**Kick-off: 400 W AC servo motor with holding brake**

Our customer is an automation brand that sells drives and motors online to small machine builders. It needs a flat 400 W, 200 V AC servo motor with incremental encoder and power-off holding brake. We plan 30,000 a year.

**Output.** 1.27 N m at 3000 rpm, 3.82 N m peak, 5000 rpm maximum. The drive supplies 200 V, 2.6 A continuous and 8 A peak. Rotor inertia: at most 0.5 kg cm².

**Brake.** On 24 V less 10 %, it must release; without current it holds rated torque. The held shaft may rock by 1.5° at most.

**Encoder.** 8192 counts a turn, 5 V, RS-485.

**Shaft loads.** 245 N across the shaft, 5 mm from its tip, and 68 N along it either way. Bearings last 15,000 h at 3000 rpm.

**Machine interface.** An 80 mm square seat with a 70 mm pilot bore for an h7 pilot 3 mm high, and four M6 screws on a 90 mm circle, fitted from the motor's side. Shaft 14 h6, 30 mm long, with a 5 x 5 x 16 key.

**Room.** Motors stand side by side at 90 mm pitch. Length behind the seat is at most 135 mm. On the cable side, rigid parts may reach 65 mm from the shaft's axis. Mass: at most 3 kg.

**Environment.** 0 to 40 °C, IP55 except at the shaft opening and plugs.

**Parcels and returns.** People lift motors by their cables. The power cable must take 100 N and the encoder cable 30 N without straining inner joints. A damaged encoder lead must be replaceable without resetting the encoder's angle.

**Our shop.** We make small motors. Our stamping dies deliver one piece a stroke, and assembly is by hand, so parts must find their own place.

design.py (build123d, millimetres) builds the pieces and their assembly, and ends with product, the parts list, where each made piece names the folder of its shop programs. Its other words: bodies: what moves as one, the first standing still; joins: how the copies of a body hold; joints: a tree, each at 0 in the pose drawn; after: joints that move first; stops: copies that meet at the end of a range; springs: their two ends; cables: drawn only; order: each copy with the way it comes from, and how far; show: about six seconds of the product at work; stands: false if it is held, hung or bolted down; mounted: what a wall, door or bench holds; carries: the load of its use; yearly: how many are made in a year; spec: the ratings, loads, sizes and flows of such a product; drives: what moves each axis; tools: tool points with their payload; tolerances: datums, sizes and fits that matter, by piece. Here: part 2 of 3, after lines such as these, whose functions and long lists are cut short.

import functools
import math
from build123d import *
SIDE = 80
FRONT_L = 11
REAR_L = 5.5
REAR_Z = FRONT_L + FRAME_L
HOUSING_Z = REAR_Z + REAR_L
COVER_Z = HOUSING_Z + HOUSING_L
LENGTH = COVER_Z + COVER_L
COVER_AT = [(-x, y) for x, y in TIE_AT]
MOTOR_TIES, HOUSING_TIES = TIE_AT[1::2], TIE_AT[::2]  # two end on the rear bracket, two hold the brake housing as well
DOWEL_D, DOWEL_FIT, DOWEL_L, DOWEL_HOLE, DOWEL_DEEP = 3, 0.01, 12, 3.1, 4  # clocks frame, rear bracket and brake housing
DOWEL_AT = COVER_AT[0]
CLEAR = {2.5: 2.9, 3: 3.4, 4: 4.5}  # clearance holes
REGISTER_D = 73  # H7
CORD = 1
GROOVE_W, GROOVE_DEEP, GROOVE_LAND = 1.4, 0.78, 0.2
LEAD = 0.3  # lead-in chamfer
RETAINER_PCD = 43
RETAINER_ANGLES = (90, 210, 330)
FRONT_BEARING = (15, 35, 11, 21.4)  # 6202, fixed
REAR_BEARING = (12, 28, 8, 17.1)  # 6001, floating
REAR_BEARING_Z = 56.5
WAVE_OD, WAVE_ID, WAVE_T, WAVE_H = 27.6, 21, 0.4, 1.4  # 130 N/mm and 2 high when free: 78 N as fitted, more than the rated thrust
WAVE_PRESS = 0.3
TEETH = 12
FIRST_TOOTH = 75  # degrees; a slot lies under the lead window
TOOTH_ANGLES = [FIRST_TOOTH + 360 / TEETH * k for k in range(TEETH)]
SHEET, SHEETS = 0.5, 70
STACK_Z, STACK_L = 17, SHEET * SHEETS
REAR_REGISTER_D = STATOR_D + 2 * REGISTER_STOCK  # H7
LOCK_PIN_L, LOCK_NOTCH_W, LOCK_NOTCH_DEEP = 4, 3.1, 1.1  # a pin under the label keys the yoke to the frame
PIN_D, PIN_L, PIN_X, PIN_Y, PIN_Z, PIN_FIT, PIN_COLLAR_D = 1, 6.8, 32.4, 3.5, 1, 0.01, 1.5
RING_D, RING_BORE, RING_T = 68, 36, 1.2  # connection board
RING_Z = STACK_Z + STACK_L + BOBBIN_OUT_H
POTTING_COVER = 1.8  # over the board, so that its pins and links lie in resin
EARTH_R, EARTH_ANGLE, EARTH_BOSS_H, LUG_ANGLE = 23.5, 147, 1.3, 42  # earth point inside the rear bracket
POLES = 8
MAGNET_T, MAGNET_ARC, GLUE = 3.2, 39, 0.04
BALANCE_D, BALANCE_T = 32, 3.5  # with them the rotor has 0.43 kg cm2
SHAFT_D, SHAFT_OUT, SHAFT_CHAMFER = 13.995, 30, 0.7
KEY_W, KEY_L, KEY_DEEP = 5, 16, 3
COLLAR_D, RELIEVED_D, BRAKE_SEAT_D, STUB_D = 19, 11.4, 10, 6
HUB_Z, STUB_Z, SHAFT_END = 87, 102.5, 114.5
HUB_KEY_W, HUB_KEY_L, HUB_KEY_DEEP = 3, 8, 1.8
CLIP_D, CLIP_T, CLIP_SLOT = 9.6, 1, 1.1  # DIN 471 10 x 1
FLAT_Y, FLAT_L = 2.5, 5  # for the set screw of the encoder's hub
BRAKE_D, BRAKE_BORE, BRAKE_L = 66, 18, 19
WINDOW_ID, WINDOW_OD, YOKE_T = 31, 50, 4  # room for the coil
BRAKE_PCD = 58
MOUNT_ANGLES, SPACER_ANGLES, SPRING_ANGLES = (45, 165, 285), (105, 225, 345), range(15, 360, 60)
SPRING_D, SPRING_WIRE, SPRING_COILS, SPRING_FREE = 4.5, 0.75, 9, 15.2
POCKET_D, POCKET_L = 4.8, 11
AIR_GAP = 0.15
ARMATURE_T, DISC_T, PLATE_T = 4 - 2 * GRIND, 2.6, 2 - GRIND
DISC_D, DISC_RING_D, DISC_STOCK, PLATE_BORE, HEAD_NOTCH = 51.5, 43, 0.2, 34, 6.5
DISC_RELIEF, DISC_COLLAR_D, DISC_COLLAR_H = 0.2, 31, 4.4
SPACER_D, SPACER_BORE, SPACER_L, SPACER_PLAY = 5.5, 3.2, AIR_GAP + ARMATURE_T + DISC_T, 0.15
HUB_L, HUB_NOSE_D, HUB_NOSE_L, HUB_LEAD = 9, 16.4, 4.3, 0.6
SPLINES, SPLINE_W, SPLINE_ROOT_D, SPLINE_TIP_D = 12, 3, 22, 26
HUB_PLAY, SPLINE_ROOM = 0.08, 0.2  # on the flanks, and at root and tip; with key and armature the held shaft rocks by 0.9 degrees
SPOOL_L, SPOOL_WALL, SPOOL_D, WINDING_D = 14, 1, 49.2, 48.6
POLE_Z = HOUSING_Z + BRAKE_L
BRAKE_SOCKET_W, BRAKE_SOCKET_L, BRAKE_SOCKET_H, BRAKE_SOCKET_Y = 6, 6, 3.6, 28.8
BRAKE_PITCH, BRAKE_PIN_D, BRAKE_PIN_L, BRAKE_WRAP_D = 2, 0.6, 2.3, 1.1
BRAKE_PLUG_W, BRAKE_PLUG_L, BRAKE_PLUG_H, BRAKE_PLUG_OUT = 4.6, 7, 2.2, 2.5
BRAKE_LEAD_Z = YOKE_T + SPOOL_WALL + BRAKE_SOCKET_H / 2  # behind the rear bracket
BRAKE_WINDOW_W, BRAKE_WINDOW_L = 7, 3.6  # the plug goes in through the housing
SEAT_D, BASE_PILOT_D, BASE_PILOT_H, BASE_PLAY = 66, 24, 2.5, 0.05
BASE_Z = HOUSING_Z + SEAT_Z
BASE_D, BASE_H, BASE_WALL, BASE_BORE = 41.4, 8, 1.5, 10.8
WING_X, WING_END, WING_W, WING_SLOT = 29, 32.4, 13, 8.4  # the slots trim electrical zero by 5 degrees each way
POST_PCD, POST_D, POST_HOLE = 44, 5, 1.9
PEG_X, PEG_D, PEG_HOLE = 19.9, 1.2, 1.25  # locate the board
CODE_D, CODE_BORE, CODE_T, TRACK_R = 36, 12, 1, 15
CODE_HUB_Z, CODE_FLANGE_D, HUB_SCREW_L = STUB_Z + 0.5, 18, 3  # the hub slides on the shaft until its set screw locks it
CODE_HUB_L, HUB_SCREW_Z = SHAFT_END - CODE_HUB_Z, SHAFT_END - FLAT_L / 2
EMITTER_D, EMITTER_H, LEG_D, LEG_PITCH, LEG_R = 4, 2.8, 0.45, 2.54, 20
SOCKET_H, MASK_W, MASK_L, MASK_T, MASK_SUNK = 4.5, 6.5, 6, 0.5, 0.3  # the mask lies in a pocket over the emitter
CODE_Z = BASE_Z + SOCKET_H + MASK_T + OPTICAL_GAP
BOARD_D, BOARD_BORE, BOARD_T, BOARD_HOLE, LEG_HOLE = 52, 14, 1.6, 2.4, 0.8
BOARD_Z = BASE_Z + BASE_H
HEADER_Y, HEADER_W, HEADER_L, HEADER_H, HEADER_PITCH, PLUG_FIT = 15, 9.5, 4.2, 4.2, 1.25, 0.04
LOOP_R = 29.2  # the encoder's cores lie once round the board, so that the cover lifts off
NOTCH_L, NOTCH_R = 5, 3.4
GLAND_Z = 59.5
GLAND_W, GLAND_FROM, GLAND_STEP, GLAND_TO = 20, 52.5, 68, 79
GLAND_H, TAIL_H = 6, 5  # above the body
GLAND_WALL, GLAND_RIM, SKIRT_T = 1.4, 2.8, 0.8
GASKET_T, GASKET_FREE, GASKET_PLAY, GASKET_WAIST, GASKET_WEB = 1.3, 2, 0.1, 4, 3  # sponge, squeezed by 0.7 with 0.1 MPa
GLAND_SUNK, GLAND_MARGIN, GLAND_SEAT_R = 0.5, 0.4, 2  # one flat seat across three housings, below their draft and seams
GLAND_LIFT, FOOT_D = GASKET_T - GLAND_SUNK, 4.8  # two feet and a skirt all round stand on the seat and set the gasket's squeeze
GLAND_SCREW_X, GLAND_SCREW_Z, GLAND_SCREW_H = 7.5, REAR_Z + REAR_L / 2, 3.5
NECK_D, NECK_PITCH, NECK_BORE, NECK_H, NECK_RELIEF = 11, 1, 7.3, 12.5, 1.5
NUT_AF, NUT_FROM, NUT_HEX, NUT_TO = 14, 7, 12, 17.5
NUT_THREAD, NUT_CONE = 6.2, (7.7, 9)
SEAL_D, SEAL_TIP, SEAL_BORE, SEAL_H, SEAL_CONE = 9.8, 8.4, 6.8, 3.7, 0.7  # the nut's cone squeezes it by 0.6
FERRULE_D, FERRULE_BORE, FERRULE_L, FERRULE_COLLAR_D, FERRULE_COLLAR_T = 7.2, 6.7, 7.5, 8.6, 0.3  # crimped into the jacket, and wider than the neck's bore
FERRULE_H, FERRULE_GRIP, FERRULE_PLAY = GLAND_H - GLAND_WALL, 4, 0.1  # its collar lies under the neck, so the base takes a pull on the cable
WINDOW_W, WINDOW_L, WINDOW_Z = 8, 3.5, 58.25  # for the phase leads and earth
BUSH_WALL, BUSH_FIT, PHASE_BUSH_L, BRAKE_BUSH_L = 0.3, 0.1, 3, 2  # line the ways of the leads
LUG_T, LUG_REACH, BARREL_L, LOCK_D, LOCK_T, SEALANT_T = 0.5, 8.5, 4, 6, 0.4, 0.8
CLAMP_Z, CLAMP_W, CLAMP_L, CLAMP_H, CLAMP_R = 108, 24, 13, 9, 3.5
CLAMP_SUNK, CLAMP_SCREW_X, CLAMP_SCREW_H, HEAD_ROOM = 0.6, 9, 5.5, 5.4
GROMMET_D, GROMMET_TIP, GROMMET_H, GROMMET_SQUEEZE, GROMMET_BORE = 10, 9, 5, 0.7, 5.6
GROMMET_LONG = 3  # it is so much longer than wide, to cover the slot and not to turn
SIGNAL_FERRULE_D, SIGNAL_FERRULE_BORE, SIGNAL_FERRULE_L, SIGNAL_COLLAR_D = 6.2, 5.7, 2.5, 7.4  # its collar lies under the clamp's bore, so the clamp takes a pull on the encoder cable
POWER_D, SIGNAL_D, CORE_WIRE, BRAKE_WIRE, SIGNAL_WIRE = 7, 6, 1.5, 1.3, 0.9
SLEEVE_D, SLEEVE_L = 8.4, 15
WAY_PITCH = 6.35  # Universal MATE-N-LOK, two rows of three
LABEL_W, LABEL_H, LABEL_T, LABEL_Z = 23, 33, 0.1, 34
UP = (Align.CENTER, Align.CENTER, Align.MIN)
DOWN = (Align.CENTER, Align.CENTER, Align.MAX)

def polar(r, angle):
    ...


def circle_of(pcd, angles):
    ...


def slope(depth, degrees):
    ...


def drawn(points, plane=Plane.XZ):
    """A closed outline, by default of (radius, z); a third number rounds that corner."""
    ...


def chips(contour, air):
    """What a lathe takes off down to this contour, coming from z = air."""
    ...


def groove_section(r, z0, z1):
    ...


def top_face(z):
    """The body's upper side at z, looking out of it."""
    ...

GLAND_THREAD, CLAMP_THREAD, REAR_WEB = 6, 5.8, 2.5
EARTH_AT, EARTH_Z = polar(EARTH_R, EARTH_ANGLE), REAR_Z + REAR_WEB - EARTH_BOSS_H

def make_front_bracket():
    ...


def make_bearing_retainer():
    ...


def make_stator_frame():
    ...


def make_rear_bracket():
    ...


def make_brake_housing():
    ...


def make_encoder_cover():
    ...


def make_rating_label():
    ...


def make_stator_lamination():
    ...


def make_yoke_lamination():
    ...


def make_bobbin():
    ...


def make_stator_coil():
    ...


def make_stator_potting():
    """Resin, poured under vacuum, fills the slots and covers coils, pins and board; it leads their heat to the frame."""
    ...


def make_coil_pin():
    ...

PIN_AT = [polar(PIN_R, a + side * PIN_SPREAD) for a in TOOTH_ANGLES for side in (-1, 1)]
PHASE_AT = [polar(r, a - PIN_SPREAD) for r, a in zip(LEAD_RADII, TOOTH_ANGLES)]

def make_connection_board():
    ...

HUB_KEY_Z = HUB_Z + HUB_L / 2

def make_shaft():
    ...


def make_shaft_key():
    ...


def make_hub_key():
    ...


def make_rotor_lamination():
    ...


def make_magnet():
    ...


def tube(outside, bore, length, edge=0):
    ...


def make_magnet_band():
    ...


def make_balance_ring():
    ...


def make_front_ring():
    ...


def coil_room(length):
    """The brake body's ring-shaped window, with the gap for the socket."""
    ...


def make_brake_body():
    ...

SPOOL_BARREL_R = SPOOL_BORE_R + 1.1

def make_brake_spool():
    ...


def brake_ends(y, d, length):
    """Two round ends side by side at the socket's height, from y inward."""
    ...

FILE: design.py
def make_brake_coil():
    with BuildPart() as coil:
        add(tube(WINDING_D, 2 * SPOOL_BARREL_R, SPOOL_L - 2 * SPOOL_WALL, 0.3))
        add(brake_ends(BRAKE_SOCKET_Y, BRAKE_WRAP_D, BRAKE_SOCKET_L))  # start and finish, wrapped round the socket's pins
        add(brake_ends(BRAKE_SOCKET_Y, BRAKE_PIN_D, BRAKE_PIN_L), mode=Mode.SUBTRACT)
    return coil.part


def brake_plug_section(more=0.0):
    with BuildSketch(Plane.XZ.offset(-BRAKE_SOCKET_Y - BRAKE_SOCKET_L - BRAKE_PLUG_OUT)) as section:
        with Locations((0, BRAKE_SOCKET_H / 2)):
            Rectangle(BRAKE_PLUG_W + more, BRAKE_PLUG_H)
            Rectangle(1.4, BRAKE_PLUG_H / 2 + 0.3, align=(Align.CENTER, Align.MIN))  # key
    return section.sketch


def make_brake_socket():
    with BuildPart() as socket:
        with Locations((0, BRAKE_SOCKET_Y)):
            Box(BRAKE_SOCKET_W, BRAKE_SOCKET_L, BRAKE_SOCKET_H, align=(Align.CENTER, Align.MIN, Align.MIN))
        extrude(brake_plug_section(), BRAKE_PLUG_L, mode=Mode.SUBTRACT)
        add(brake_ends(BRAKE_SOCKET_Y, BRAKE_PIN_D, BRAKE_PIN_L))
    return socket.part


def make_brake_plug():
    with BuildPart() as plug:
        extrude(brake_plug_section(PLUG_FIT), BRAKE_PLUG_L)
        add(brake_ends(BRAKE_SOCKET_Y + BRAKE_SOCKET_L + BRAKE_PLUG_OUT, BRAKE_WIRE + 0.1, 1), mode=Mode.SUBTRACT)
    return plug.part


def make_brake_potting():
    with BuildPart() as potting:
        add(coil_room(BRAKE_L - YOKE_T - 0.4))
        Cylinder(BRAKE_D / 2 - 0.2, BRAKE_L, align=UP, mode=Mode.INTERSECT)
        revolve(drawn([(0, 0), (SPOOL_D / 2, 0), (SPOOL_D / 2, SPOOL_WALL), (WINDING_D / 2, SPOOL_WALL), (WINDING_D / 2, SPOOL_L - SPOOL_WALL),
                       (SPOOL_D / 2, SPOOL_L - SPOOL_WALL), (SPOOL_D / 2, SPOOL_L), (0, SPOOL_L)]), Axis.Z, mode=Mode.SUBTRACT)
        Box(BRAKE_SOCKET_W, BRAKE_D, SPOOL_WALL, align=(Align.CENTER, Align.MIN, Align.MIN), mode=Mode.SUBTRACT)
        with Locations((0, BRAKE_SOCKET_Y, SPOOL_WALL)):
            Box(BRAKE_SOCKET_W, BRAKE_SOCKET_L, BRAKE_SOCKET_H, align=(Align.CENTER, Align.MIN, Align.MIN), mode=Mode.SUBTRACT)
        ends = brake_ends(BRAKE_SOCKET_Y, BRAKE_WRAP_D, BRAKE_SOCKET_L)
        with Locations((0, 0, SPOOL_WALL)):
            add(ends, mode=Mode.SUBTRACT)
    return potting.part


def make_brake_spring():
    return tube(SPRING_D, SPRING_D - 2 * SPRING_WIRE, POCKET_L + AIR_GAP)


def rim_notches(angles, width):
    with BuildSketch() as notches:
        with PolarLocations(BRAKE_PCD / 2 + width, len(angles), angles[0]):
            SlotCenterToCenter(2 * width, width)
    return notches.sketch


def make_armature():
    with BuildPart() as armature:
        with BuildSketch():
            Circle(BRAKE_D / 2)
            Circle(BRAKE_BORE / 2, mode=Mode.SUBTRACT)
            add(rim_notches(SPACER_ANGLES, SPACER_D + SPACER_PLAY), mode=Mode.SUBTRACT)  # the spacers take its torque
            add(rim_notches(MOUNT_ANGLES, HEAD_NOTCH), mode=Mode.SUBTRACT)
        extrude(amount=ARMATURE_T)
    return armature.part


def make_side_plate():
    with BuildPart() as plate:
        with BuildSketch():
            Circle(BRAKE_D / 2)
            Circle(PLATE_BORE / 2, mode=Mode.SUBTRACT)
            add(rim_notches(MOUNT_ANGLES, HEAD_NOTCH), mode=Mode.SUBTRACT)
            with Locations(circle_of(BRAKE_PCD, SPACER_ANGLES)):
                Circle(CLEAR[3] / 2, mode=Mode.SUBTRACT)
        extrude(amount=PLATE_T)
    return plate.part


def make_brake_spacer():
    return tube(SPACER_D, SPACER_BORE, SPACER_L)


def hexagon(across_flats, corner):
    with BuildSketch() as sketch:
        RegularPolygon(across_flats / 2, 6, major_radius=False, rotation=30)
        fillet(sketch.vertices(), corner)
    return sketch.sketch


def spline(play=0.0, room=0.0):
    """Straight-sided teeth of the brake's hub; with play and room, their seat in the disc."""
    with BuildSketch() as teeth:
        with PolarLocations(0, SPLINES):
            Rectangle(SPLINE_TIP_D, SPLINE_W + play, align=(Align.MIN, Align.CENTER))
        Circle(SPLINE_TIP_D / 2 + room, mode=Mode.INTERSECT)
        Circle(SPLINE_ROOT_D / 2 + room)
        fillet(teeth.vertices(), 0.3)
    return teeth.sketch


def friction_disc_moulding():
    low, high, ring, web, collar = -DISC_STOCK, DISC_T + DISC_STOCK, DISC_RING_D / 2, DISC_T - DISC_RELIEF, DISC_COLLAR_D / 2
    with BuildPart() as disc:  # only the outer ring rubs
        revolve(drawn([(0, DISC_RELIEF), (ring - 0.5, DISC_RELIEF), (ring, low), (DISC_D / 2, low), (DISC_D / 2, high), (ring, high), (ring - 0.5, web),
                       (collar + 0.5, web), (collar, DISC_COLLAR_H), (0, DISC_COLLAR_H)]), Axis.Z)
        extrude(spline(HUB_PLAY, SPLINE_ROOM), DISC_COLLAR_H, mode=Mode.SUBTRACT)
    return disc.part


def make_friction_disc():
    with BuildPart() as disc:
        add(friction_disc_moulding())
        for z, air in ((0, -1), (DISC_T, DISC_T + 1)):  # faced to thickness, which sets the air gap
            revolve(chips([(DISC_RING_D / 2 - 1, z), (DISC_D, z)], air), Axis.Z, mode=Mode.SUBTRACT)
    return disc.part


def hub_bore(d=BRAKE_SEAT_D):
    with BuildSketch() as bore:
        Circle(d / 2)
        Rectangle(HUB_KEY_W + 0.02, BRAKE_SEAT_D / 2 + HUB_KEY_W - HUB_KEY_DEEP + 0.2, align=(Align.CENTER, Align.MIN))
    return bore.sketch


HUB_SHOULDER = [(HUB_NOSE_D / 2, HUB_NOSE_L), (SPLINE_ROOT_D / 2 + 0.3, HUB_NOSE_L), (SPLINE_TIP_D / 2 - 0.3, HUB_NOSE_L + HUB_LEAD), (SPLINE_TIP_D, HUB_NOSE_L + HUB_LEAD)]


def make_brake_hub():
    with BuildPart() as hub:
        extrude(spline(), HUB_L)
        revolve(chips(HUB_SHOULDER, -1), Axis.Z, mode=Mode.SUBTRACT)  # a round nose, and teeth that slope to find the disc
        extrude(hub_bore(), HUB_L, mode=Mode.SUBTRACT)
        for z, way in ((0, 1), (HUB_L, -1)):
            revolve(drawn([(0, z), (BRAKE_SEAT_D / 2 + LEAD, z), (BRAKE_SEAT_D / 2, z + way * LEAD), (0, z + way * LEAD)]), Axis.Z, mode=Mode.SUBTRACT)
    return hub.part


def make_circlip():
    inner, back, lug, gap, wide = CLIP_D / 2, 1.8, 3.3, 2.4, 3
    across = (gap + wide) / 2
    with BuildPart() as ring:
        with BuildSketch() as flat:
            with Locations((0, 0.2 * back)):
                Circle(inner + 0.8 * back)
            with Locations((-across, -0.6 * inner), (across, -0.6 * inner)):
                Rectangle(wide, inner + lug, align=(Align.CENTER, Align.MAX))
            Circle(inner + lug, mode=Mode.INTERSECT)
            Circle(inner, mode=Mode.SUBTRACT)
            Rectangle(gap, inner + 2 * lug, align=(Align.CENTER, Align.MAX), mode=Mode.SUBTRACT)
            fillet(flat.vertices(), 0.15 * back)
            with Locations((-across, -6), (across, -6)):
                Circle(0.75, mode=Mode.SUBTRACT)
        extrude(amount=CLIP_T)
    return ring.part


POST_AT = circle_of(POST_PCD, (45, 135, 225, 315))
PEG_AT = [(-PEG_X, 0), (PEG_X, 0)]
LEG_AT = [(-LEG_PITCH / 2, -LEG_R), (LEG_PITCH / 2, -LEG_R)]


BASE_PILOT_R = (BASE_PILOT_D - BASE_PLAY) / 2
BASE_PILOT_CUT = [(BASE_PILOT_R - LEAD, -BASE_PILOT_H), (BASE_PILOT_R, LEAD - BASE_PILOT_H), (BASE_PILOT_R, 0), (BASE_PILOT_R + 1, 0)]


@functools.cache
def encoder_base_moulding():
    r, w, lean, pilot = BASE_D / 2, BASE_WALL, slope(BASE_H, 1), BASE_PILOT_R
    with BuildPart() as base:
        revolve(drawn([(BASE_BORE / 2, 0), (pilot - w, 0, 0.4), (pilot - w + 0.05, -BASE_PILOT_H), (pilot + 0.15, -BASE_PILOT_H), (pilot + 0.2, 0),
                       (r, 0), (r - lean, BASE_H), (r - w + lean / 2, BASE_H), (r - w - lean / 2, w, 0.6), (BASE_BORE / 2 + 0.03, w)]), Axis.Z)
        with BuildSketch():  # two wings with slots, to set the angle
            RectangleRounded(2 * WING_END, WING_W, 3)
            Circle(r - 1, mode=Mode.SUBTRACT)
            with GridLocations(2 * WING_X, 0, 2, 1):
                SlotOverall(WING_SLOT, CLEAR[3], rotation=90, mode=Mode.SUBTRACT)
        extrude(amount=w)
        with Locations(POST_AT):
            Cone(POST_D / 2, POST_D / 2 - lean, BASE_H, align=UP)
            with Locations((0, 0, BASE_H)):
                Cone(POST_HOLE / 2 - 0.07, POST_HOLE / 2, 6.2, align=DOWN, mode=Mode.SUBTRACT)
        with Locations((0, 0, BASE_H)), Locations(PEG_AT):
            Cylinder(PEG_D / 2, BOARD_T, align=UP)
        with BuildSketch(Plane.XY.offset(w)):  # socket of the emitter, pocket of the mask, and the way of the emitter's legs
            with Locations((0, -TRACK_R - 0.5)):
                RectangleRounded(MASK_W + 2, MASK_L + 3, 0.5)
        extrude(amount=SOCKET_H + MASK_SUNK - w, taper=1)
        with Locations((0, -TRACK_R, SOCKET_H)):
            Box(MASK_W + GLUE, MASK_L + GLUE, MASK_SUNK, align=UP, mode=Mode.SUBTRACT)
            Cone(EMITTER_D / 2 + 0.03, EMITTER_D / 2 + 0.1, SOCKET_H - w, align=DOWN, mode=Mode.SUBTRACT)
        with BuildSketch(Plane.XY.offset(w)):
            with Locations((0, -TRACK_R - 5)):
                Rectangle(LEG_PITCH + 0.7, 10)
        extrude(amount=BASE_H, taper=-1, mode=Mode.SUBTRACT)
    return base.part


def make_encoder_base():
    with BuildPart() as base:
        add(encoder_base_moulding())
        revolve(chips(BASE_PILOT_CUT, -2 * BASE_PILOT_H), Axis.Z, mode=Mode.SUBTRACT)  # the pilot centres the mask on the disc
    return base.part


def make_emitter():
    with BuildPart() as emitter:
        Cylinder(EMITTER_D / 2, EMITTER_H, align=UP)
        fillet(emitter.edges().sort_by(Axis.Z)[-1], 1.2)
        for x, y in LEG_AT:
            with BuildLine() as leg:
                FilletPolyline((x, 0, 0.5), (x, y + TRACK_R, 0.5), (x, y + TRACK_R, BASE_H - BASE_WALL + BOARD_T + 1), radius=0.8)
            with BuildSketch(Plane(leg.line @ 0, z_dir=leg.line % 0)):
                Circle(LEG_D / 2)
            sweep(path=leg.line)
    return emitter.part


def make_encoder_mask():
    with BuildPart() as mask:
        Box(MASK_W, MASK_L, MASK_T, align=UP)
    return mask.part


CODE_SEAT = CODE_Z - CODE_HUB_Z
CODE_HUB_CONTOUR = [
    (CODE_FLANGE_D / 2, 0), (CODE_FLANGE_D / 2, CODE_SEAT), (CODE_BORE / 2 - GLUE, CODE_SEAT),
    (CODE_BORE / 2 - GLUE, CODE_HUB_L - LEAD), (CODE_BORE / 2 - GLUE - LEAD, CODE_HUB_L)]


def make_encoder_hub():
    r = STUB_D / 2
    with BuildPart() as hub:
        revolve(drawn([(r, LEAD), (r + LEAD, 0), *CODE_HUB_CONTOUR, (r, CODE_HUB_L)]), Axis.Z)
        with Locations(top_face(HUB_SCREW_Z - CODE_HUB_Z)):
            Hole(3 / 2, SIDE / 2)
    return hub.part


def make_code_disc():
    return tube(CODE_D, CODE_BORE, CODE_T)


def make_encoder_board():
    with BuildPart() as board:
        with BuildSketch():
            Circle(BOARD_D / 2)
            Circle(BOARD_BORE / 2, mode=Mode.SUBTRACT)
            with Locations(POST_AT):
                Circle(BOARD_HOLE / 2, mode=Mode.SUBTRACT)
            with Locations(LEG_AT):
                Circle(LEG_HOLE / 2, mode=Mode.SUBTRACT)
            with Locations(PEG_AT):
                Circle(PEG_HOLE / 2, mode=Mode.SUBTRACT)
        extrude(amount=BOARD_T)
    return board.part


def make_photodetector():
    with BuildPart() as chip:
        Box(5, 5, 1, align=DOWN)
    return chip.part


def make_board_socket():
    with BuildPart() as socket:
        Box(HEADER_W, HEADER_L, HEADER_H, align=UP)
        with Locations((0, 0.5, 0.6)):
            Box(HEADER_W - 1.8, HEADER_L - 1, 2.6, align=UP, mode=Mode.SUBTRACT)
            Box(3, HEADER_L - 1, 3.1, align=UP, mode=Mode.SUBTRACT)  # keyway
    return socket.part


def make_board_plug():
    with BuildPart() as plug:
        with Locations((0, 0.5 + 1.25, 0.6)):
            Box(HEADER_W - 1.8 + PLUG_FIT, HEADER_L - 1 + 2.5, 2.6, align=UP)
            Box(2.9, HEADER_L - 1 + 2.5, 3.05, align=UP)  # key
        with BuildSketch(Plane.XZ.offset(-HEADER_L / 2 - 2.5)):
            with Locations((0, 1.9)), GridLocations(HEADER_PITCH, 0, 5, 1):
                Circle(0.5)
        extrude(amount=1, mode=Mode.SUBTRACT)
    return plug.part


def gland_plan(start, end, inset=0.0, z=0.0):
    """A stretch of the gland's base between two places along the motor, about the gland's axis."""
    with BuildSketch(Plane.XY.offset(z)) as plan:
        with Locations((0, (start + end) / 2 - GLAND_Z)):
            RectangleRounded(GLAND_W - 2 * inset, end - start - 2 * inset, 0.8)
    return plan.sketch


NECK_FOOT, NECK_TOP = GLAND_H - GLAND_LIFT, NECK_H - GLAND_LIFT
GLAND_SCREWS = [(side * GLAND_SCREW_X, GLAND_SCREW_Z - GLAND_Z) for side in (-1, 1)]
NECK_CUT = [(NECK_D / 2 - 0.6, NECK_TOP), (NECK_D / 2, NECK_TOP - 0.6), (NECK_D / 2, NECK_FOOT + 0.3)]
NECK_GROOVE = (NECK_D / 2 - 0.65, NECK_FOOT + 0.1, NECK_FOOT + 0.1 + NECK_RELIEF)


def gland_room(more=0.0):
    """The room for the leads under the gland's base."""
    low, high, wall = TAIL_H - GLAND_LIFT - GLAND_WALL, NECK_FOOT - GLAND_WALL, GLAND_WALL - more
    with BuildPart() as room:
        with BuildSketch():
            add(gland_plan(GLAND_FROM, GLAND_TO, GLAND_RIM - more))
            with Locations(GLAND_SCREWS):  # bosses that bear on the gasket right up to its waist
                SlotOverall(2 * (GLAND_SCREW_X - more) - GASKET_WAIST - 0.6, HEAD_ROOM + 2 * wall - 0.2, mode=Mode.SUBTRACT)
            with Locations([(1.4 * x, y) for x, y in GLAND_SCREWS]):
                Rectangle(0.8 * GLAND_SCREW_X, HEAD_ROOM + 2 * wall - 0.2, mode=Mode.SUBTRACT)
        extrude(amount=low + more)
        extrude(gland_plan(GLAND_FROM, GLAND_SCREW_Z - HEAD_ROOM / 2, GLAND_RIM - more + 0.2, low), high - low + more)
        collar = FERRULE_COLLAR_D / 2 + FERRULE_PLAY + more
        Cone(collar + slope(high, 1), collar, high + more, align=UP)  # seat of the ferrule's collar
    return room.part


def gasket_outline(play=0.0):
    """What lies inside the skirt and the two feet of the gland's base."""
    with BuildSketch() as outline:
        add(gland_plan(GLAND_FROM, GLAND_TO, SKIRT_T + play))
        with Locations([(1.4 * x, y) for x, y in GLAND_SCREWS]):
            SlotCenterToCenter(0.8 * GLAND_SCREW_X, FOOT_D + 2 * play, mode=Mode.SUBTRACT)
    return outline.sketch


@functools.cache
def gland_base_moulding():
    tail, seat = TAIL_H - GLAND_LIFT, GLAND_SCREW_H - GLAND_LIFT
    with BuildPart() as base:
        extrude(gland_plan(GLAND_FROM, GLAND_TO), tail, taper=1)
        extrude(gland_plan(GLAND_FROM, GLAND_STEP, slope(tail, 1), tail), NECK_FOOT - tail, taper=1)
        add(gland_room(), mode=Mode.SUBTRACT)
        with Locations((0, 0, NECK_FOOT)):
            Cone(NECK_D / 2 + 0.25, NECK_D / 2 + 0.15, NECK_TOP - NECK_FOOT, align=UP)
        Cone(NECK_BORE / 2 + 0.15, NECK_BORE / 2, NECK_TOP, align=UP, mode=Mode.SUBTRACT)
        with BuildSketch(Plane.XY.offset(seat)):  # pockets for the screws' heads
            with Locations([(1.4 * x, y) for x, y in GLAND_SCREWS]):
                SlotCenterToCenter(0.8 * GLAND_SCREW_X, HEAD_ROOM)
        extrude(amount=NECK_FOOT - seat, mode=Mode.SUBTRACT)
        with Locations([(x, y, tail) for x, y in GLAND_SCREWS]):  # they are open toward the tail
            Box(HEAD_ROOM, HEAD_ROOM, GLAND_H, align=(Align.CENTER, Align.MIN, Align.MIN), mode=Mode.SUBTRACT)
        extrude(gland_plan(GLAND_FROM, GLAND_TO), -GASKET_T)  # skirt and feet
        extrude(gasket_outline(), -GASKET_T, mode=Mode.SUBTRACT)
        with Locations(GLAND_SCREWS):
            Hole(CLEAR[2.5] / 2)
    return base.part


def make_gland_base():
    with BuildPart() as base:
        add(gland_base_moulding())
        revolve(chips([*NECK_CUT, (NECK_D, NECK_CUT[-1][1])], 20), Axis.Z, mode=Mode.SUBTRACT)  # the thread is cut, not moulded
        revolve(groove_section(*NECK_GROOVE), Axis.Z, mode=Mode.SUBTRACT)
    return base.part


GASKET_RIM, GASKET_EAR = SKIRT_T + GASKET_PLAY + GASKET_WEB, FOOT_D / 2 + GASKET_PLAY + GASKET_WEB
GASKET_WINDOW = [(x, z - GLAND_Z, 0.5) for x, z in (
    (GLAND_W / 2 - GASKET_RIM, GLAND_FROM + GASKET_RIM), (GLAND_W / 2 - GASKET_RIM, GLAND_SCREW_Z - GASKET_EAR), (GASKET_WAIST, GLAND_SCREW_Z - GASKET_EAR), (GASKET_WAIST / 2, REAR_Z - 0.5),
    (GASKET_WAIST / 2, HOUSING_Z + 0.5), (GASKET_WAIST, GLAND_SCREW_Z + GASKET_EAR), (GLAND_W / 2 - GASKET_RIM, GLAND_SCREW_Z + GASKET_EAR), (GLAND_W / 2 - GASKET_RIM, GLAND_TO - GASKET_RIM))]


def make_gland_gasket():
    with BuildPart() as gasket:
        with BuildSketch():
            add(gasket_outline(GASKET_PLAY))
            add(drawn([*GASKET_WINDOW, *[(-x, y, r) for x, y, r in GASKET_WINDOW[::-1]]], Plane.XY), mode=Mode.SUBTRACT)
        extrude(amount=GASKET_FREE)
    return gasket.part


@functools.cache
def gland_nut_moulding():
    top, minor, mouth = NUT_TO - NUT_FROM, (NECK_D - NECK_PITCH) / 2, POWER_D / 2 + 0.3
    with BuildPart() as nut:
        loft([Pos(0, 0, z) * Rot(0, 0, 30) * hexagon(NUT_AF - 2 * slope(z, 0.6), 1.2) for z in (0, NUT_HEX - NUT_FROM)], ruled=True)
        revolve(drawn([(0, 0), (NUT_AF / 2 - 0.1, 0), (NUT_AF / 2 - 0.22, top, 2), (0, top)]), Axis.Z)
        revolve(drawn([(0, 0), (NECK_D / 2 + 0.1, 0), (minor + 0.08, 0.5), (minor, NUT_CONE[0]), (mouth, NUT_CONE[1]), (mouth, top), (0, top)]), Axis.Z, mode=Mode.SUBTRACT)
    return nut.part


def make_gland_nut():
    with BuildPart() as nut:
        add(gland_nut_moulding())
        Hole(NECK_D / 2, NUT_THREAD)  # the thread is tapped, not moulded
    return nut.part


def make_gland_seal():
    with BuildPart() as seal:
        revolve(drawn([(SEAL_BORE / 2, 0), (SEAL_D / 2, 0), (SEAL_D / 2 - 0.05, SEAL_H - SEAL_CONE), (SEAL_TIP / 2, SEAL_H), (SEAL_BORE / 2, SEAL_H)]), Axis.Z)
    return seal.part


def collared_ferrule(d, bore, length, collar):
    with BuildPart() as ferrule:
        Cylinder(d / 2, length, align=UP)
        Cylinder(collar / 2, FERRULE_COLLAR_T, align=DOWN)
        Hole(bore / 2)
    return ferrule.part


def make_cable_ferrule():
    return collared_ferrule(FERRULE_D, FERRULE_BORE, FERRULE_L, FERRULE_COLLAR_D)


def make_encoder_ferrule():
    return collared_ferrule(SIGNAL_FERRULE_D, SIGNAL_FERRULE_BORE, SIGNAL_FERRULE_L, SIGNAL_COLLAR_D)


def lead_bush(width, length, height):
    with BuildPart() as bush:
        with BuildSketch():
            SlotOverall(width + BUSH_FIT, length + BUSH_FIT)
            offset(amount=-BUSH_WALL, mode=Mode.SUBTRACT)
        extrude(amount=-height)
    return bush.part


def make_phase_lead_bush():
    return lead_bush(WINDOW_W, WINDOW_L, PHASE_BUSH_L)


def make_brake_lead_bush():
    return lead_bush(BRAKE_WINDOW_W, BRAKE_WINDOW_L, BRAKE_BUSH_L)


def make_earth_lug():
    with BuildPart() as lug:
        with BuildSketch():
            Circle(2.7)
            Rectangle(LUG_REACH, 1.8, align=(Align.MIN, Align.CENTER))
            Circle(1.6, mode=Mode.SUBTRACT)
        extrude(amount=LUG_T)
        with BuildSketch(Plane.YZ.offset(LUG_REACH)):  # crimp barrel
            with Locations((0, 1.1)):
                Circle(1)
        extrude(amount=-BARREL_L)
    return lug.part


def make_lock_washer():
    """DIN 6797 A for M3, pressed flat."""
    with BuildPart() as washer:
        add(tube(LOCK_D, 3.2, LOCK_T))
        with PolarLocations(LOCK_D / 2, 6):
            Box(1.2, 1.2, 2 * LOCK_T, mode=Mode.SUBTRACT)
    return washer.part


def make_seam_sealant():
    """Closes the two joints of the housings where they cross the gasket's window."""
    with BuildPart() as sealant:
        Box(GASKET_WAIST, REAR_L + 2, SEALANT_T, align=UP)
    return sealant.part


CLAMP_CORES = [(x * 8.1, y * 3.7) for x in (-1, 1) for y in (-1, 1)]


def grommet_body(height, more=0.0):
    with BuildPart() as body:
        for z, width in ((0, GROMMET_D), (height, GROMMET_TIP)):
            with BuildSketch(Plane.XY.offset(z)):
                SlotCenterToCenter(GROMMET_LONG, width + 2 * more)
        loft(ruled=True)
    return body.part


def make_cable_clamp():
    with BuildPart() as clamp:
        with BuildSketch():
            RectangleRounded(CLAMP_W, CLAMP_L, CLAMP_R)
        extrude(amount=CLAMP_H, taper=1)
        fillet(clamp.faces().sort_by(Axis.Z)[-1].edges(), 1.2)
        add(grommet_body(GROMMET_H, 0.1), mode=Mode.SUBTRACT)
        with Locations((0, 0, GROMMET_H)):
            Cone(SIGNAL_D / 2 + 0.15, SIGNAL_D / 2 + 0.25, CLAMP_H - GROMMET_H, align=UP, mode=Mode.SUBTRACT)
        with BuildSketch(Plane.XY.offset(CLAMP_SCREW_H)):  # pockets for the screws' heads, open at the ends
            with GridLocations(2 * CLAMP_SCREW_X + 6, 0, 2, 1):
                SlotCenterToCenter(6, HEAD_ROOM)
        extrude(amount=CLAMP_H, taper=-1, mode=Mode.SUBTRACT)
        with GridLocations(2 * CLAMP_SCREW_X, 0, 2, 1):
            Cone(CLEAR[2.5] / 2, CLEAR[2.5] / 2 + 0.05, CLAMP_SCREW_H, align=UP, mode=Mode.SUBTRACT)
        with Locations(CLAMP_CORES):
            Cone(1.1, 1, CLAMP_SCREW_H - 1.4, align=UP, mode=Mode.SUBTRACT)
    return clamp.part


def make_grommet():
    with BuildPart() as grommet:
        add(grommet_body(GROMMET_H + GROMMET_SQUEEZE))
        with Locations((0, 0, GROMMET_H + GROMMET_SQUEEZE)):  # well for the ferrule's collar; the clamp squeezes the rim round it
            Cylinder(SIGNAL_COLLAR_D / 2 + FERRULE_PLAY, GROMMET_SQUEEZE + FERRULE_COLLAR_T, align=DOWN, mode=Mode.SUBTRACT)
        Hole(GROMMET_BORE / 2)
    return grommet.part


WAY_AT = [(x * WAY_PITCH, z * WAY_PITCH / 2) for z in (1, -1) for x in (1, 0, -1)]  # U, V, W over earth and the brake's pair


def make_power_plug():
    """Along y from the face that the cores enter."""
    wide, high, block, length = 20.3, 14, 15, 27
    with BuildPart() as plug:
        with BuildSketch(Plane.XZ):
            RectangleRounded(wide, high, 0.8)
        extrude(amount=-block)
        with BuildSketch(Plane.XZ):  # six silos; a flat keys the first
            with Locations(WAY_AT):
                Circle(2.9)
            with Locations((WAY_PITCH + 3.4, WAY_PITCH / 2)):
                Rectangle(2, 6, mode=Mode.SUBTRACT)
        extrude(amount=-length)
        for side in (1, -1):  # latches, each looped back to the housing
            corners = [(10, 0.5), (14.4, 0.5), (14.4, 8), (12.8, 20), (14, 20), (12.6, 24), (11.7, 24), (11.9, 13), (10, 13), (10, 11.5), (12.3, 11.5), (13.4, 7.5), (13.4, 1.4), (10, 1.4)]
            extrude(drawn([(side * x, y) for x, y in corners], Plane.XY), 3.2, both=True)
        with BuildSketch(Plane.XY.offset(high / 2)):  # grip on the upper side
            with Locations((0, 8.5)):
                Rectangle(17, 13)
            with Locations((0, 11)):
                Rectangle(13.5, 13, mode=Mode.SUBTRACT)
        extrude(amount=1.6)
        with BuildSketch(Plane.XZ):
            with Locations(WAY_AT):
                Circle(2.15)
        extrude(amount=-length, mode=Mode.SUBTRACT)
    return plug.part


def make_power_contact():
    with BuildPart() as contact:
        revolve(drawn([(0, 0), (1.2, 0), (1.2, 7), (2.15, 7), (2.15, 8.5), (1.07, 10), (1.07, 21, 1), (0, 21)]), Axis.Z)
    return contact.part


def make_sleeve():
    with BuildPart() as sleeve:
        revolve(drawn([(POWER_D / 2, 0), (SLEEVE_D / 2, 0), (SLEEVE_D / 2, 0.6 * SLEEVE_L), (POWER_D / 2 + 0.2, SLEEVE_L), (POWER_D / 2 - 0.4, SLEEVE_L), (POWER_D / 2, 0.6 * SLEEVE_L)]), Axis.Z)
    return sleeve.part


def make_signal_plug():
    """Along y from the face that the cable enters; the latches lie above and below."""
    thick = 11
    with BuildPart() as plug:
        half = [(0, 7), (17, 7), (21, 9), (34, 9), (34, 7), (39, 7)]
        extrude(drawn([*half, *[(y, -z) for y, z in half[::-1]]], Plane.YZ), thick / 2, both=True)
        chamfer(plug.edges().filter_by(lambda e: abs(e.center().X) > thick / 2 - 0.01), 0.6)
        for side in (1, -1):
            ribs = [(9 + 0.6 * k, 9.6 - 0.3 * (k % 2)) for k in range(9)]
            extrude(drawn([(y, side * z) for y, z in [(8, 6.5), (8, 8.8), *ribs, (18.5, 7.7), (18.5, 6.5)]], Plane.YZ), 3.6, both=True)
            with Locations((0, 4.5, side * 7), (0, 28, side * 9)):  # windows of the shell's catches
                Box(6.5, 1.6, 2.4, mode=Mode.SUBTRACT)
            with Locations((side * thick / 2, 28, 0)):  # sunk panel in each broad side
                Box(0.5, 8, 14, mode=Mode.SUBTRACT)
            with Locations((0, 40.5, side * 6.2)):  # tips of the latches, beside the shell
                Box(3, 3, 1.2)
        with BuildSketch(Plane.XZ):
            Circle(SIGNAL_D / 2 + 1)
        extrude(amount=-3, mode=Mode.SUBTRACT)
    return plug.part


def make_signal_shell():
    """Mating end of the six-way IEEE 1394 type, keyed by two bevels."""
    with BuildPart() as shell:
        key = [(-2.5, -5), (2.5, -5), (2.5, 3), (1, 5), (-1, 5), (-2.5, 3)]
        extrude(drawn(key), 7, dir=(0, 1, 0))
        chamfer(shell.faces().sort_by(Axis.Y)[-1].edges(), 0.6)
        with Locations((0, 7, -0.5)):
            Box(1.8, 11, 7, mode=Mode.SUBTRACT)
    return shell.part


def ball_row(bore, outside, width, play=0.0):
    with BuildPart() as row:
        with Locations((0, 0, width / 2)):
            Torus((bore + outside) / 4, 0.15 * (outside - bore) + play)
    return row.part


def make_inner_ring(bore, outside, width, shoulder):
    r = bore / 2
    with BuildPart() as ring:
        revolve(drawn([(r + LEAD, 0), (shoulder / 2, 0), (shoulder / 2, width), (r + LEAD, width), (r, width - LEAD), (r, LEAD)]), Axis.Z)
        add(ball_row(bore, outside, width, 0.02), mode=Mode.SUBTRACT)  # raceway
    return ring.part


def make_outer_ring(bore, outside, width, shoulder):
    r, seal, land = outside / 2, shoulder / 2 + 0.1, outside / 2 - 0.15 * (outside - bore)
    with BuildPart() as ring:
        revolve(drawn([(seal, 0.3), (land, 0.3), (land, 0), (r - LEAD, 0), (r, LEAD), (r, width - LEAD), (r - LEAD, width),
                       (land, width), (land, width - 0.3), (seal, width - 0.3)]), Axis.Z)
        add(ball_row(bore, outside, width))
    return ring.part

def make_wave_washer():
    wave = (WAVE_H + WAVE_PRESS - WAVE_T) / 2
    rim = lambda d: Edge.make_spline([(*polar(d / 2, a), wave + wave * math.cos(math.radians(3 * a))) for a in range(0, 360, 10)], periodic=True)
    with BuildPart() as washer:
        extrude(Face.make_surface_from_curves(rim(WAVE_ID), rim(WAVE_OD)), amount=WAVE_T, dir=(0, 0, 1))
    return washer.part


def make_o_ring(bore):
    with BuildPart() as ring:
        Torus((bore + CORD) / 2, CORD / 2)
    return ring.part


def shank(d, length, tip):
    return [(0, -length), (d / 2 - tip, -length), (d / 2, tip - length), (d / 2, 0)]


def make_cap_screw(d, length):
    """ISO 4762."""
    head, key = {3: (5.5, 2.5), 4: (7, 3)}[d]
    with BuildPart() as screw:
        revolve(drawn([*shank(d, length, 0.12 * d), (head / 2, 0), (head / 2, 0.9 * d), (0.45 * head, d), (0, d)]), Axis.Z)
        with BuildSketch(Plane.XY.offset(d)):
            RegularPolygon(key / 2, 6, major_radius=False)
        extrude(amount=-0.55 * d, mode=Mode.SUBTRACT)
    return screw.part


def make_pan_screw(d, length):
    """ISO 7045 with a cross recess, or the same head on a tapping screw."""
    head, high, tip = {2.2: (4.2, 1.83, 0.9), 2.5: (5, 2.1, 0.3), 3: (5.6, 2.4, 0.36)}[d]
    with BuildPart() as screw:
        revolve(drawn([*shank(d, length, tip), (head / 2, 0), (head / 2, high, 0.55 * high), (0, high)]), Axis.Z)
        for plane in (Plane.XZ, Plane.YZ):
            extrude(drawn([(-0.55 * d, high), (-0.15 * d, 0.3 * high), (0.15 * d, 0.3 * high), (0.55 * d, high)], plane), 0.11 * d, both=True, mode=Mode.SUBTRACT)
    return screw.part


def make_button_screw(length):
    """ISO 7380 M3."""
    with BuildPart() as screw:
        revolve(drawn([*shank(3, length, 0.36), (2.85, 0), (2.85, 0.4), (2.3, 1.2), (1.4, 1.65), (0, 1.65)]), Axis.Z)
        with BuildSketch(Plane.XY.offset(1.65)):
            RegularPolygon(1, 6, major_radius=False)
        extrude(amount=-1.1, mode=Mode.SUBTRACT)
    return screw.part


def make_hub_screw():
    """ISO 4026 M3."""
    with BuildPart() as screw:
        revolve(drawn([*shank(3, HUB_SCREW_L, 0.36), (0, 0)]), Axis.Z)
        with BuildSketch():
            RegularPolygon(0.75, 6, major_radius=False)
        extrude(amount=-1.2, mode=Mode.SUBTRACT)
    return screw.part


def make_dowel(length):
    """ISO 2338."""
    with BuildPart() as dowel:
        Cylinder(DOWEL_D / 2, length, align=UP)
        chamfer(dowel.edges().filter_by(GeomType.CIRCLE), LEAD)
    return dowel.part


MOTOR = Plane((0, 0, SIDE / 2), x_dir=(-1, 0, 0), z_dir=(0, 1, 0)).location
POWER_PLUG = Pos(101.5, 31, 10.05) * Rot(0, 0, -25) * Rot(0, -22, 0)
SLEEVE = Pos(96, -3, 7.5) * Rot(-89, 0, 0)
SIGNAL_PLUG = Pos(-104.6, 52.5, 9.7) * Rot(0, 0, -9) * Rot(3, 0, 0) * Rot(0, 27, 0)


def at(z, xy=(0, 0), turn=0, flip=False):
    """A place in the motor."""
    return MOTOR * Pos(*xy, z) * Rot(0, 0, turn) * Rot(180 if flip else 0, 0, 0)


EARTH = MOTOR * Pos(*EARTH_AT, EARTH_Z) * Rot(0, 0, LUG_ANGLE) * Rot(180, 0, 0)


def on_top(z, height, x=0):
    return Pos(x, z, SIDE + height)


def way(place, *stations):
    """Stations of a cable, each a point and its heading in that place."""
    spot = lambda p: (place * Pos(*p)).position
    return [["stator", [round(v, 2) for v in spot(p)], [round(v, 3) for v in (spot(h) - spot((0, 0, 0))).normalized()]] for p, h in stations]


def through(*points):
    """Stations of a cable that hangs free through these points; the first and the last only steer it."""
    return way(Pos(), *[(b, Vector(c) - Vector(a)) for a, b, c in zip(points, points[1:], points[2:])])


def cable(d, finish, *stretches):
    return {"d": d, "finish": finish, "through": [station for stretch in stretches for station in stretch]}


if __name__ == "__main__":
    stator_lamination, yoke_lamination, rotor_lamination = make_stator_lamination(), make_yoke_lamination(), make_rotor_lamination()
    bobbin, coil, pin = make_bobbin(), make_stator_coil(), make_coil_pin()
    magnet, balance_ring, spring, spacer, contact = make_magnet(), make_balance_ring(), make_brake_spring(), make_brake_spacer(), make_power_contact()
    o_ring, ring_off = make_o_ring(REGISTER_D - 2 * CORD), GROOVE_LAND + GROOVE_W / 2
    tie_screw, housing_screw, cover_screw, brake_screw = make_cap_screw(4, 65), make_cap_screw(4, 95), make_cap_screw(3, 20), make_cap_screw(3, 25)
    retainer_screw, gland_screw, clamp_screw, plate_screw = make_pan_screw(2.5, 6), make_pan_screw(2.5, 8), make_pan_screw(2.5, 10), make_button_screw(16)
    base_screw, board_screw = make_pan_screw(3, 6), make_pan_screw(2.2, 6.5)
    keyed = Rot(-90, 0, 0) * Rot(0, 0, -90)
    assembly = Compound(children=[
        at(0) * make_front_bracket(),  # Front bracket-1
        at(FRONT_L) * make_stator_frame(),  # Stator frame-1
        at(REAR_Z) * make_rear_bracket(),  # Rear bracket-1
        at(HOUSING_Z) * make_brake_housing(),  # Brake housing-1
        at(COVER_Z) * make_encoder_cover(),  # Encoder cover-1
        at(0) * make_bearing_retainer(),  # Bearing retainer-1
        *[at(0, p, flip=True) * retainer_screw for p in circle_of(RETAINER_PCD, RETAINER_ANGLES)],  # Retainer screw
        *[at(HOUSING_Z, p) * tie_screw for p in MOTOR_TIES],  # Tie screw
        *[at(COVER_Z, p) * housing_screw for p in HOUSING_TIES],  # Housing screw
        at(REAR_Z + (REAR_L - DOWEL_L) / 2, DOWEL_AT) * make_dowel(DOWEL_L),  # Housing dowel-1
        *[at(LENGTH - NOTCH_L, p) * cover_screw for p in COVER_AT],  # Cover screw
        *[at(z + ring_off) * o_ring for z in (FRONT_L, HOUSING_Z, COVER_Z)],  # Housing O-ring
        at(REAR_Z - ring_off) * make_o_ring(REAR_REGISTER_D - 2 * CORD),  # Frame O-ring-1
        at(LABEL_Z, (SIDE / 2, 0)) * Rot(0, 90, 0) * make_rating_label(),  # Rating label-1
        at(0) * make_inner_ring(*FRONT_BEARING),  # Front bearing inner ring-1
        at(0) * make_outer_ring(*FRONT_BEARING),  # Front bearing outer ring-1
        at(-CLIP_T) * make_front_ring(),  # Front retaining ring-1
        at(REAR_BEARING_Z) * make_inner_ring(*REAR_BEARING),  # Rear bearing inner ring-1
        at(REAR_BEARING_Z) * make_outer_ring(*REAR_BEARING),  # Rear bearing outer ring-1
        at(REAR_BEARING_Z + REAR_BEARING[2]) * make_wave_washer(),  # Wave washer-1
        *[at(STACK_Z + SHEET * k, turn=FIRST_TOOTH) * stator_lamination for k in range(SHEETS)],  # Stator lamination
        *[at(STACK_Z + SHEET * k, turn=FIRST_TOOTH) * yoke_lamination for k in range(SHEETS)],  # Yoke lamination
        at(STACK_Z + STACK_L / 2, (SIDE / 2, 0)) * Rot(0, -90, 0) * make_dowel(LOCK_PIN_L),  # Stator pin-1
        *[at(STACK_Z + STACK_L / 2, turn=a) * bobbin for a in TOOTH_ANGLES],  # Bobbin
        *[at(STACK_Z + STACK_L / 2, turn=a) * coil for a in TOOTH_ANGLES],  # Stator coil
        *[at(STACK_Z + STACK_L + PIN_Z, p) * pin for p in PIN_AT],  # Coil pin
        at(STACK_Z + STACK_L / 2, turn=FIRST_TOOTH) * make_stator_potting(),  # Stator potting-1
        at(RING_Z) * make_connection_board(),  # Connection board-1
        at(0) * make_shaft(),  # Shaft-1
        at(-SHAFT_OUT, (0, SHAFT_D / 2 - KEY_DEEP)) * keyed * make_shaft_key(),  # Shaft key-1
        *[at(STACK_Z + SHEET * k) * rotor_lamination for k in range(SHEETS)],  # Rotor lamination
        *[at(STACK_Z, turn=360 / POLES * k) * magnet for k in range(POLES)],  # Magnet
        at(STACK_Z) * make_magnet_band(),  # Magnet band-1
        at(STACK_Z - BALANCE_T) * balance_ring,  # Balance ring-1
        at(STACK_Z + STACK_L + BALANCE_T, flip=True) * balance_ring,  # Balance ring-2
        at(HOUSING_Z) * make_brake_body(),  # Brake body-1
        at(HOUSING_Z + YOKE_T) * make_brake_spool(),  # Brake spool-1
        at(HOUSING_Z + YOKE_T + SPOOL_WALL) * make_brake_coil(),  # Brake coil-1
        at(HOUSING_Z + YOKE_T + SPOOL_WALL) * make_brake_socket(),  # Brake socket-1
        at(HOUSING_Z + YOKE_T + SPOOL_WALL) * make_brake_plug(),  # Brake plug-1
        at(HOUSING_Z + YOKE_T) * make_brake_potting(),  # Brake potting-1
        *[at(POLE_Z, p) * brake_screw for p in circle_of(BRAKE_PCD, MOUNT_ANGLES)],  # Brake screw
        *[at(POLE_Z - POCKET_L, p) * spring for p in circle_of(BRAKE_PCD, SPRING_ANGLES)],  # Brake spring
        *[at(POLE_Z, p) * spacer for p in circle_of(BRAKE_PCD, SPACER_ANGLES)],  # Brake spacer
        at(POLE_Z + AIR_GAP) * make_armature(),  # Armature-1
        at(POLE_Z + AIR_GAP + ARMATURE_T) * make_friction_disc(),  # Friction disc-1
        at(POLE_Z + SPACER_L) * make_side_plate(),  # Side plate-1
        *[at(POLE_Z + SPACER_L + PLATE_T, p) * plate_screw for p in circle_of(BRAKE_PCD, SPACER_ANGLES)],  # Side plate screw
        at(HUB_Z) * make_brake_hub(),  # Brake hub-1
        at(HUB_KEY_Z, (0, BRAKE_SEAT_D / 2 - HUB_KEY_DEEP)) * keyed * make_hub_key(),  # Hub key-1
        at(HUB_Z + HUB_L) * make_circlip(),  # Circlip-1
        at(BASE_Z) * make_encoder_base(),  # Encoder base-1
        *[at(BASE_Z + BASE_WALL, (x, 0)) * base_screw for x in (-WING_X, WING_X)],  # Encoder base screw
        at(BASE_Z + BASE_WALL, (0, -TRACK_R)) * make_emitter(),  # Infrared emitter-1
        at(BASE_Z + SOCKET_H, (0, -TRACK_R)) * make_encoder_mask(),  # Encoder mask-1
        at(CODE_HUB_Z) * make_encoder_hub(),  # Encoder hub-1
        at(CODE_Z) * make_code_disc(),  # Code disc-1
        at(HUB_SCREW_Z, (0, FLAT_Y + HUB_SCREW_L)) * Rot(-90, 0, 0) * make_hub_screw(),  # Hub screw-1
        at(BOARD_Z) * make_encoder_board(),  # Encoder board-1
        at(BOARD_Z, (0, -TRACK_R)) * make_photodetector(),  # Photodetector-1
        at(BOARD_Z + BOARD_T, (0, HEADER_Y)) * make_board_socket(),  # Board socket-1
        at(BOARD_Z + BOARD_T, (0, HEADER_Y)) * make_board_plug(),  # Board plug-1
        *[at(BOARD_Z + BOARD_T, p) * board_screw for p in POST_AT],  # Board screw
        on_top(WINDOW_Z, -GLAND_SUNK) * make_phase_lead_bush(),  # Phase lead bush-1
        on_top(HOUSING_Z + BRAKE_LEAD_Z, -GLAND_SUNK) * make_brake_lead_bush(),  # Brake lead bush-1
        EARTH * make_earth_lug(),  # Earth lug-1
        EARTH * Pos(0, 0, LUG_T) * make_lock_washer(),  # Earth lock washer-1
        EARTH * Pos(0, 0, LUG_T + LOCK_T) * make_button_screw(5),  # Earth screw-1
        on_top(GLAND_SCREW_Z, -GLAND_SUNK) * make_seam_sealant(),  # Seam sealant-1
        on_top(GLAND_Z, GLAND_LIFT - GASKET_FREE) * make_gland_gasket(),  # Gland gasket-1
        on_top(GLAND_Z, GLAND_LIFT) * make_gland_base(),  # Gland base-1
        on_top(GLAND_Z, FERRULE_H) * make_cable_ferrule(),  # Cable ferrule-1
        on_top(GLAND_Z, NECK_H) * make_gland_seal(),  # Gland seal-1
        on_top(GLAND_Z, NUT_FROM) * make_gland_nut(),  # Gland nut-1
        on_top(CLAMP_Z, -CLAMP_SUNK) * make_grommet(),  # Grommet-1
        on_top(CLAMP_Z, GROMMET_H - CLAMP_SUNK) * make_encoder_ferrule(),  # Encoder ferrule-1
        on_top(CLAMP_Z, -CLAMP_SUNK) * make_cable_clamp(),  # Cable clamp-1
        *[on_top(GLAND_SCREW_Z, GLAND_SCREW_H, x) * gland_screw for x, _ in GLAND_SCREWS],  # Gland screw
        *[on_top(CLAMP_Z, CLAMP_SCREW_H - CLAMP_SUNK, x) * clamp_screw for x in (-CLAMP_SCREW_X, CLAMP_SCREW_X)],  # Clamp screw
        SLEEVE * make_sleeve(),  # Cable sleeve-1
        POWER_PLUG * make_power_plug(),  # Power plug-1
        *[POWER_PLUG * Pos(x, 3, z) * Rot(-90, 0, 0) * contact for x, z in WAY_AT],  # Power contact
        SIGNAL_PLUG * make_signal_plug(),  # Encoder plug-1
        SIGNAL_PLUG * Pos(0, 39, 0) * make_signal_shell(),  # Encoder plug shell-1
    ])


def copies(name, count, first=1):
    return [f"{name}-{k}" for k in range(first, first + count)]


def made(name, material, finish, **more):
    return {name: {"folder": name.lower().replace(" ", "_"), "material": material, "finish": finish, **more}}


def bought(name, sold_as, material=None, finish=None, grams=None, **more):
    known = {"material": material, "finish": finish, "grams": grams}
    return {name: {"bought": sold_as, **{k: v for k, v in known.items() if v}, **more}}


def put(names, side=None, travel=40, **more):
    return {"put": [names] if isinstance(names, str) else names, **({"from": side, "travel": travel} if side else {}), **more}


FRONT, BACK, ABOVE = [0, -1, 0], [0, 1, 0], [0, 0, 1]
STATOR_SHEETS, YOKE_SHEETS, ROTOR_SHEETS = (copies(f"{core} lamination", SHEETS) for core in ("Stator", "Yoke", "Rotor"))
BOBBINS, COILS, PINS, MAGNETS = copies("Bobbin", TEETH), copies("Stator coil", TEETH), copies("Coil pin", 2 * TEETH), copies("Magnet", POLES)
SPRINGS, CONTACTS = copies("Brake spring", len(SPRING_ANGLES)), copies("Power contact", len(WAY_AT))
AXIS_AT = [0, 0, SIDE / 2]
BLACK = "#141414 gloss paint"
WAY_COLOURS = ("red plastic", "white plastic", "#1f56c4 plastic", "#7fae2a plastic", "black plastic", "black plastic")
SIGNAL_COLOURS = ("red plastic", "black plastic", "#7fb6e6 plastic", "white plastic", "tin")
JACKET_END = SIDE / 2 + FERRULE_H + FERRULE_L - FERRULE_GRIP  # inside the gland's neck
DOWNWARD = (0, -1, 0)


def pack(name, sheets):
    """A core as it leaves the die: each sheet is pressed onto the pegs of the one before."""
    return {"group": name, "steps": [put(sheets[0]), *[put(sheet, BACK, 5) for sheet in sheets[1:]]]}


def outward(angle):
    return way(MOTOR, ((0, 0, 0), (*polar(1, angle), 0)))[0][2]


def window_run(place):
    """A core from the jacket's end through the frame's window; four lie side by side."""
    x = (1.5 - place) * (CORE_WIRE + 0.05)
    return x, way(MOTOR, ((x, JACKET_END, WINDOW_Z + 0.3), DOWNWARD), ((x, 39, WINDOW_Z + 0.3), DOWNWARD), ((x, 34.5, WINDOW_Z + 0.9), (0, -1, 0.35)),
                  ((x, 30.5, RING_Z + RING_T + POTTING_COVER + 0.8), (0, -1, 0.4)))


def phase_lead(k):
    (x, start), (u, v), face = window_run(k + 1), PHASE_AT[k], RING_Z + RING_T
    run = Vector(u - x, v - 30, 0).normalized()
    return start + way(MOTOR, ((u - 4.4 * run.X, v - 4.4 * run.Y, face + 3.2), run), ((u, v, face), (0.3 * run.X, 0.3 * run.Y, -1)))


def earth_lead():
    """It lies in a loop under the rear bracket's web, with 30 mm to spare: the last core that a pull can strain."""
    high = REAR_Z + REAR_WEB - 1.1
    loop = way(MOTOR, ((7, 27.8, high - 1.6), (1, -0.35, 0.25)), ((13.2, 22.6, high), DOWNWARD), ((8.2, 18.2, high), (-1, 0.1, 0)), ((-3, 20.6, high), (-1, 0.1, 0)))
    return window_run(0)[1] + loop + way(EARTH, ((LUG_REACH, 0, 1.1), (-1, 0, 0)))


def brake_lead(side):
    x, z, height = side * BRAKE_PITCH / 2, HOUSING_Z + BRAKE_LEAD_Z, SIDE / 2 + 2.3
    return way(MOTOR, ((x, JACKET_END, GLAND_Z + 0.5), DOWNWARD), ((x, height + 4.4, GLAND_Z + 0.5), DOWNWARD), ((x, height, GLAND_Z + 4.9), (0, 0, 1)),
               ((x, height, z - 4.9), (0, 0, 1)), ((x, height - 4.9, z), DOWNWARD), ((x, BRAKE_SOCKET_Y + BRAKE_SOCKET_L + BRAKE_PLUG_OUT - 1, z), DOWNWARD))


def loose_core(k):
    x, z = WAY_AT[k]
    return way(SLEEVE, ((0.25 * x, -0.3 * z, SLEEVE_L - 5), (0, 0, 1)), ((0.25 * x, -0.3 * z, SLEEVE_L), (0, 0, 1))) + way(POWER_PLUG, ((x, -1, z), (0, 1, 0)), ((x, 3, z), (0, 1, 0)))


def signal_core(k):
    lane, z = 2 - k, BOARD_Z + BOARD_T + 1.9
    loop = [((*polar(LOOP_R + lane, 90 - a), CLAMP_Z + (z - CLAMP_Z) * min(a / 270, 1)), (*polar(1, -a), 0)) for a in range(20, 341, 40)]
    return way(MOTOR, ((lane, SIDE / 2 - 4, CLAMP_Z), DOWNWARD), *loop,
               ((lane * HEADER_PITCH, HEADER_Y + 7, z), DOWNWARD), ((lane * HEADER_PITCH, HEADER_Y + HEADER_L / 2 + 1.5, z), DOWNWARD))


product = {
    "name": "AC servo motor, 400 W, with holding brake",
    "yearly": 30000,
    "pieces": {
        **made("Front bracket", "aluminium A380", "aluminium", inside=BLACK),  # painted black but for the bright flange face and the fits
        **made("Stator frame", "aluminium 6063-T6", BLACK),
        **made("Rear bracket", "aluminium A380", BLACK),
        **made("Brake housing", "aluminium A380", BLACK),
        **made("Encoder cover", "aluminium A380", BLACK),
        **made("Bearing retainer", "steel DC01", "blackened steel"),
        **made("Rating label", "PET", "#c4c6c8 plastic"),
        **made("Stator lamination", "electrical steel M400-50A", "steel"),
        **made("Yoke lamination", "electrical steel M400-50A", "steel"),
        **made("Bobbin", "PBT-GF30 V0", "#e8e2cf plastic"),
        **made("Connection board", "FR4", "green"),
        **made("Shaft", "steel C45", "steel"),
        **made("Rotor lamination", "electrical steel M400-50A", "steel"),
        **made("Balance ring", "brass C360", "brass"),
        **made("Brake body", "sintered steel", "blackened steel"),
        **made("Brake spool", "PBT-GF30 V0", "#e8e2cf plastic"),
        **made("Brake spring", "spring steel", "steel"),
        **made("Brake spacer", "free-cutting steel 11SMnPb30", "zinc steel"),
        **made("Armature", "steel DC01", "nickel"),
        **made("Friction disc", "bakelite", "#5a3a26 plastic"),  # resin-bonded lining compound of friction 0.4
        **made("Side plate", "steel DC01", "nickel"),
        **made("Brake hub", "sintered steel", "blackened steel"),
        **made("Encoder base", "PPS-GF40", "black plastic"),
        **made("Encoder hub", "aluminium 6061-T6", "aluminium"),
        **made("Encoder board", "FR4", "green"),
        **made("Gland gasket", "foam", "black rubber"),  # closed-cell silicone sponge
        **made("Gland base", "PBT-GF30 V0", "black plastic", threads=[{"male": True, "d": NECK_D, "pitch": NECK_PITCH, "from": [0, 0, NECK_TOP], "to": [0, 0, NECK_GROOVE[2]]}]),
        **made("Gland nut", "PA6", "black plastic", threads=[{"male": False, "d": NECK_D, "pitch": NECK_PITCH, "from": [0, 0, 0], "to": [0, 0, NUT_THREAD]}]),
        **made("Gland seal", "rubber NBR", "black rubber"),
        **made("Grommet", "rubber NBR", "black rubber"),
        **made("Cable clamp", "PBT-GF30 V0", "black plastic"),
        **bought("Stator coil", "enamelled copper winding wire 0.56 mm, class F, motor coil of 65 turns, 200 V 2.6 A", "copper", "copper", 14.7),
        **bought("Stator potting", "mineral-filled epoxy potting resin, class F", "epoxy", "#a8702c plastic", 50),
        **bought("Coil pin", "tinned brass solder pin with collar, 1 x 6.8", "brass", "tin", 0.05),
        **bought("Magnet", "arc magnet, sintered neodymium N38SH, 39 degrees x 3.2 x 35", "neodymium", "nickel", 8.5),
        **bought("Magnet band", "glass banding tape with epoxy resin, 0.15 mm", "glass fibre", "#b9b07c plastic", 1),
        **bought("Brake coil", "enamelled copper winding wire 0.224 mm, brake coil of 1350 turns, 24 V 7.6 W", "copper", "copper", 61),
        **bought("Brake socket", "keyed wire-to-board connector, 2 ways, 2 mm, 2 A, 125 C", "pa6", "#efe8d4 plastic", 0.15),
        **bought("Brake plug", "keyed crimp plug, 2 ways, 2 mm, 2 A, 125 C", "pa6", "white plastic", 0.1),
        **bought("Brake potting", "epoxy potting resin", "epoxy", "#b8323c plastic", 3),
        **bought("Front bearing inner ring", "BEARING 6202"),
        **bought("Front bearing outer ring", "BEARING 6202"),
        **bought("Rear bearing inner ring", "BEARING 6001"),
        **bought("Rear bearing outer ring", "BEARING 6001"),
        **bought("Wave washer", "wave spring washer for bearing 6001, 27.6 x 21 x 0.4, free height 2, 78 N", "spring steel", "blackened steel", 0.8, flexible=True),
        **bought("Circlip", "shaft circlip DIN 471 10 x 1, groove 9.6 x 1.1", "spring steel", "blackened steel", 0.4, flexible=True),
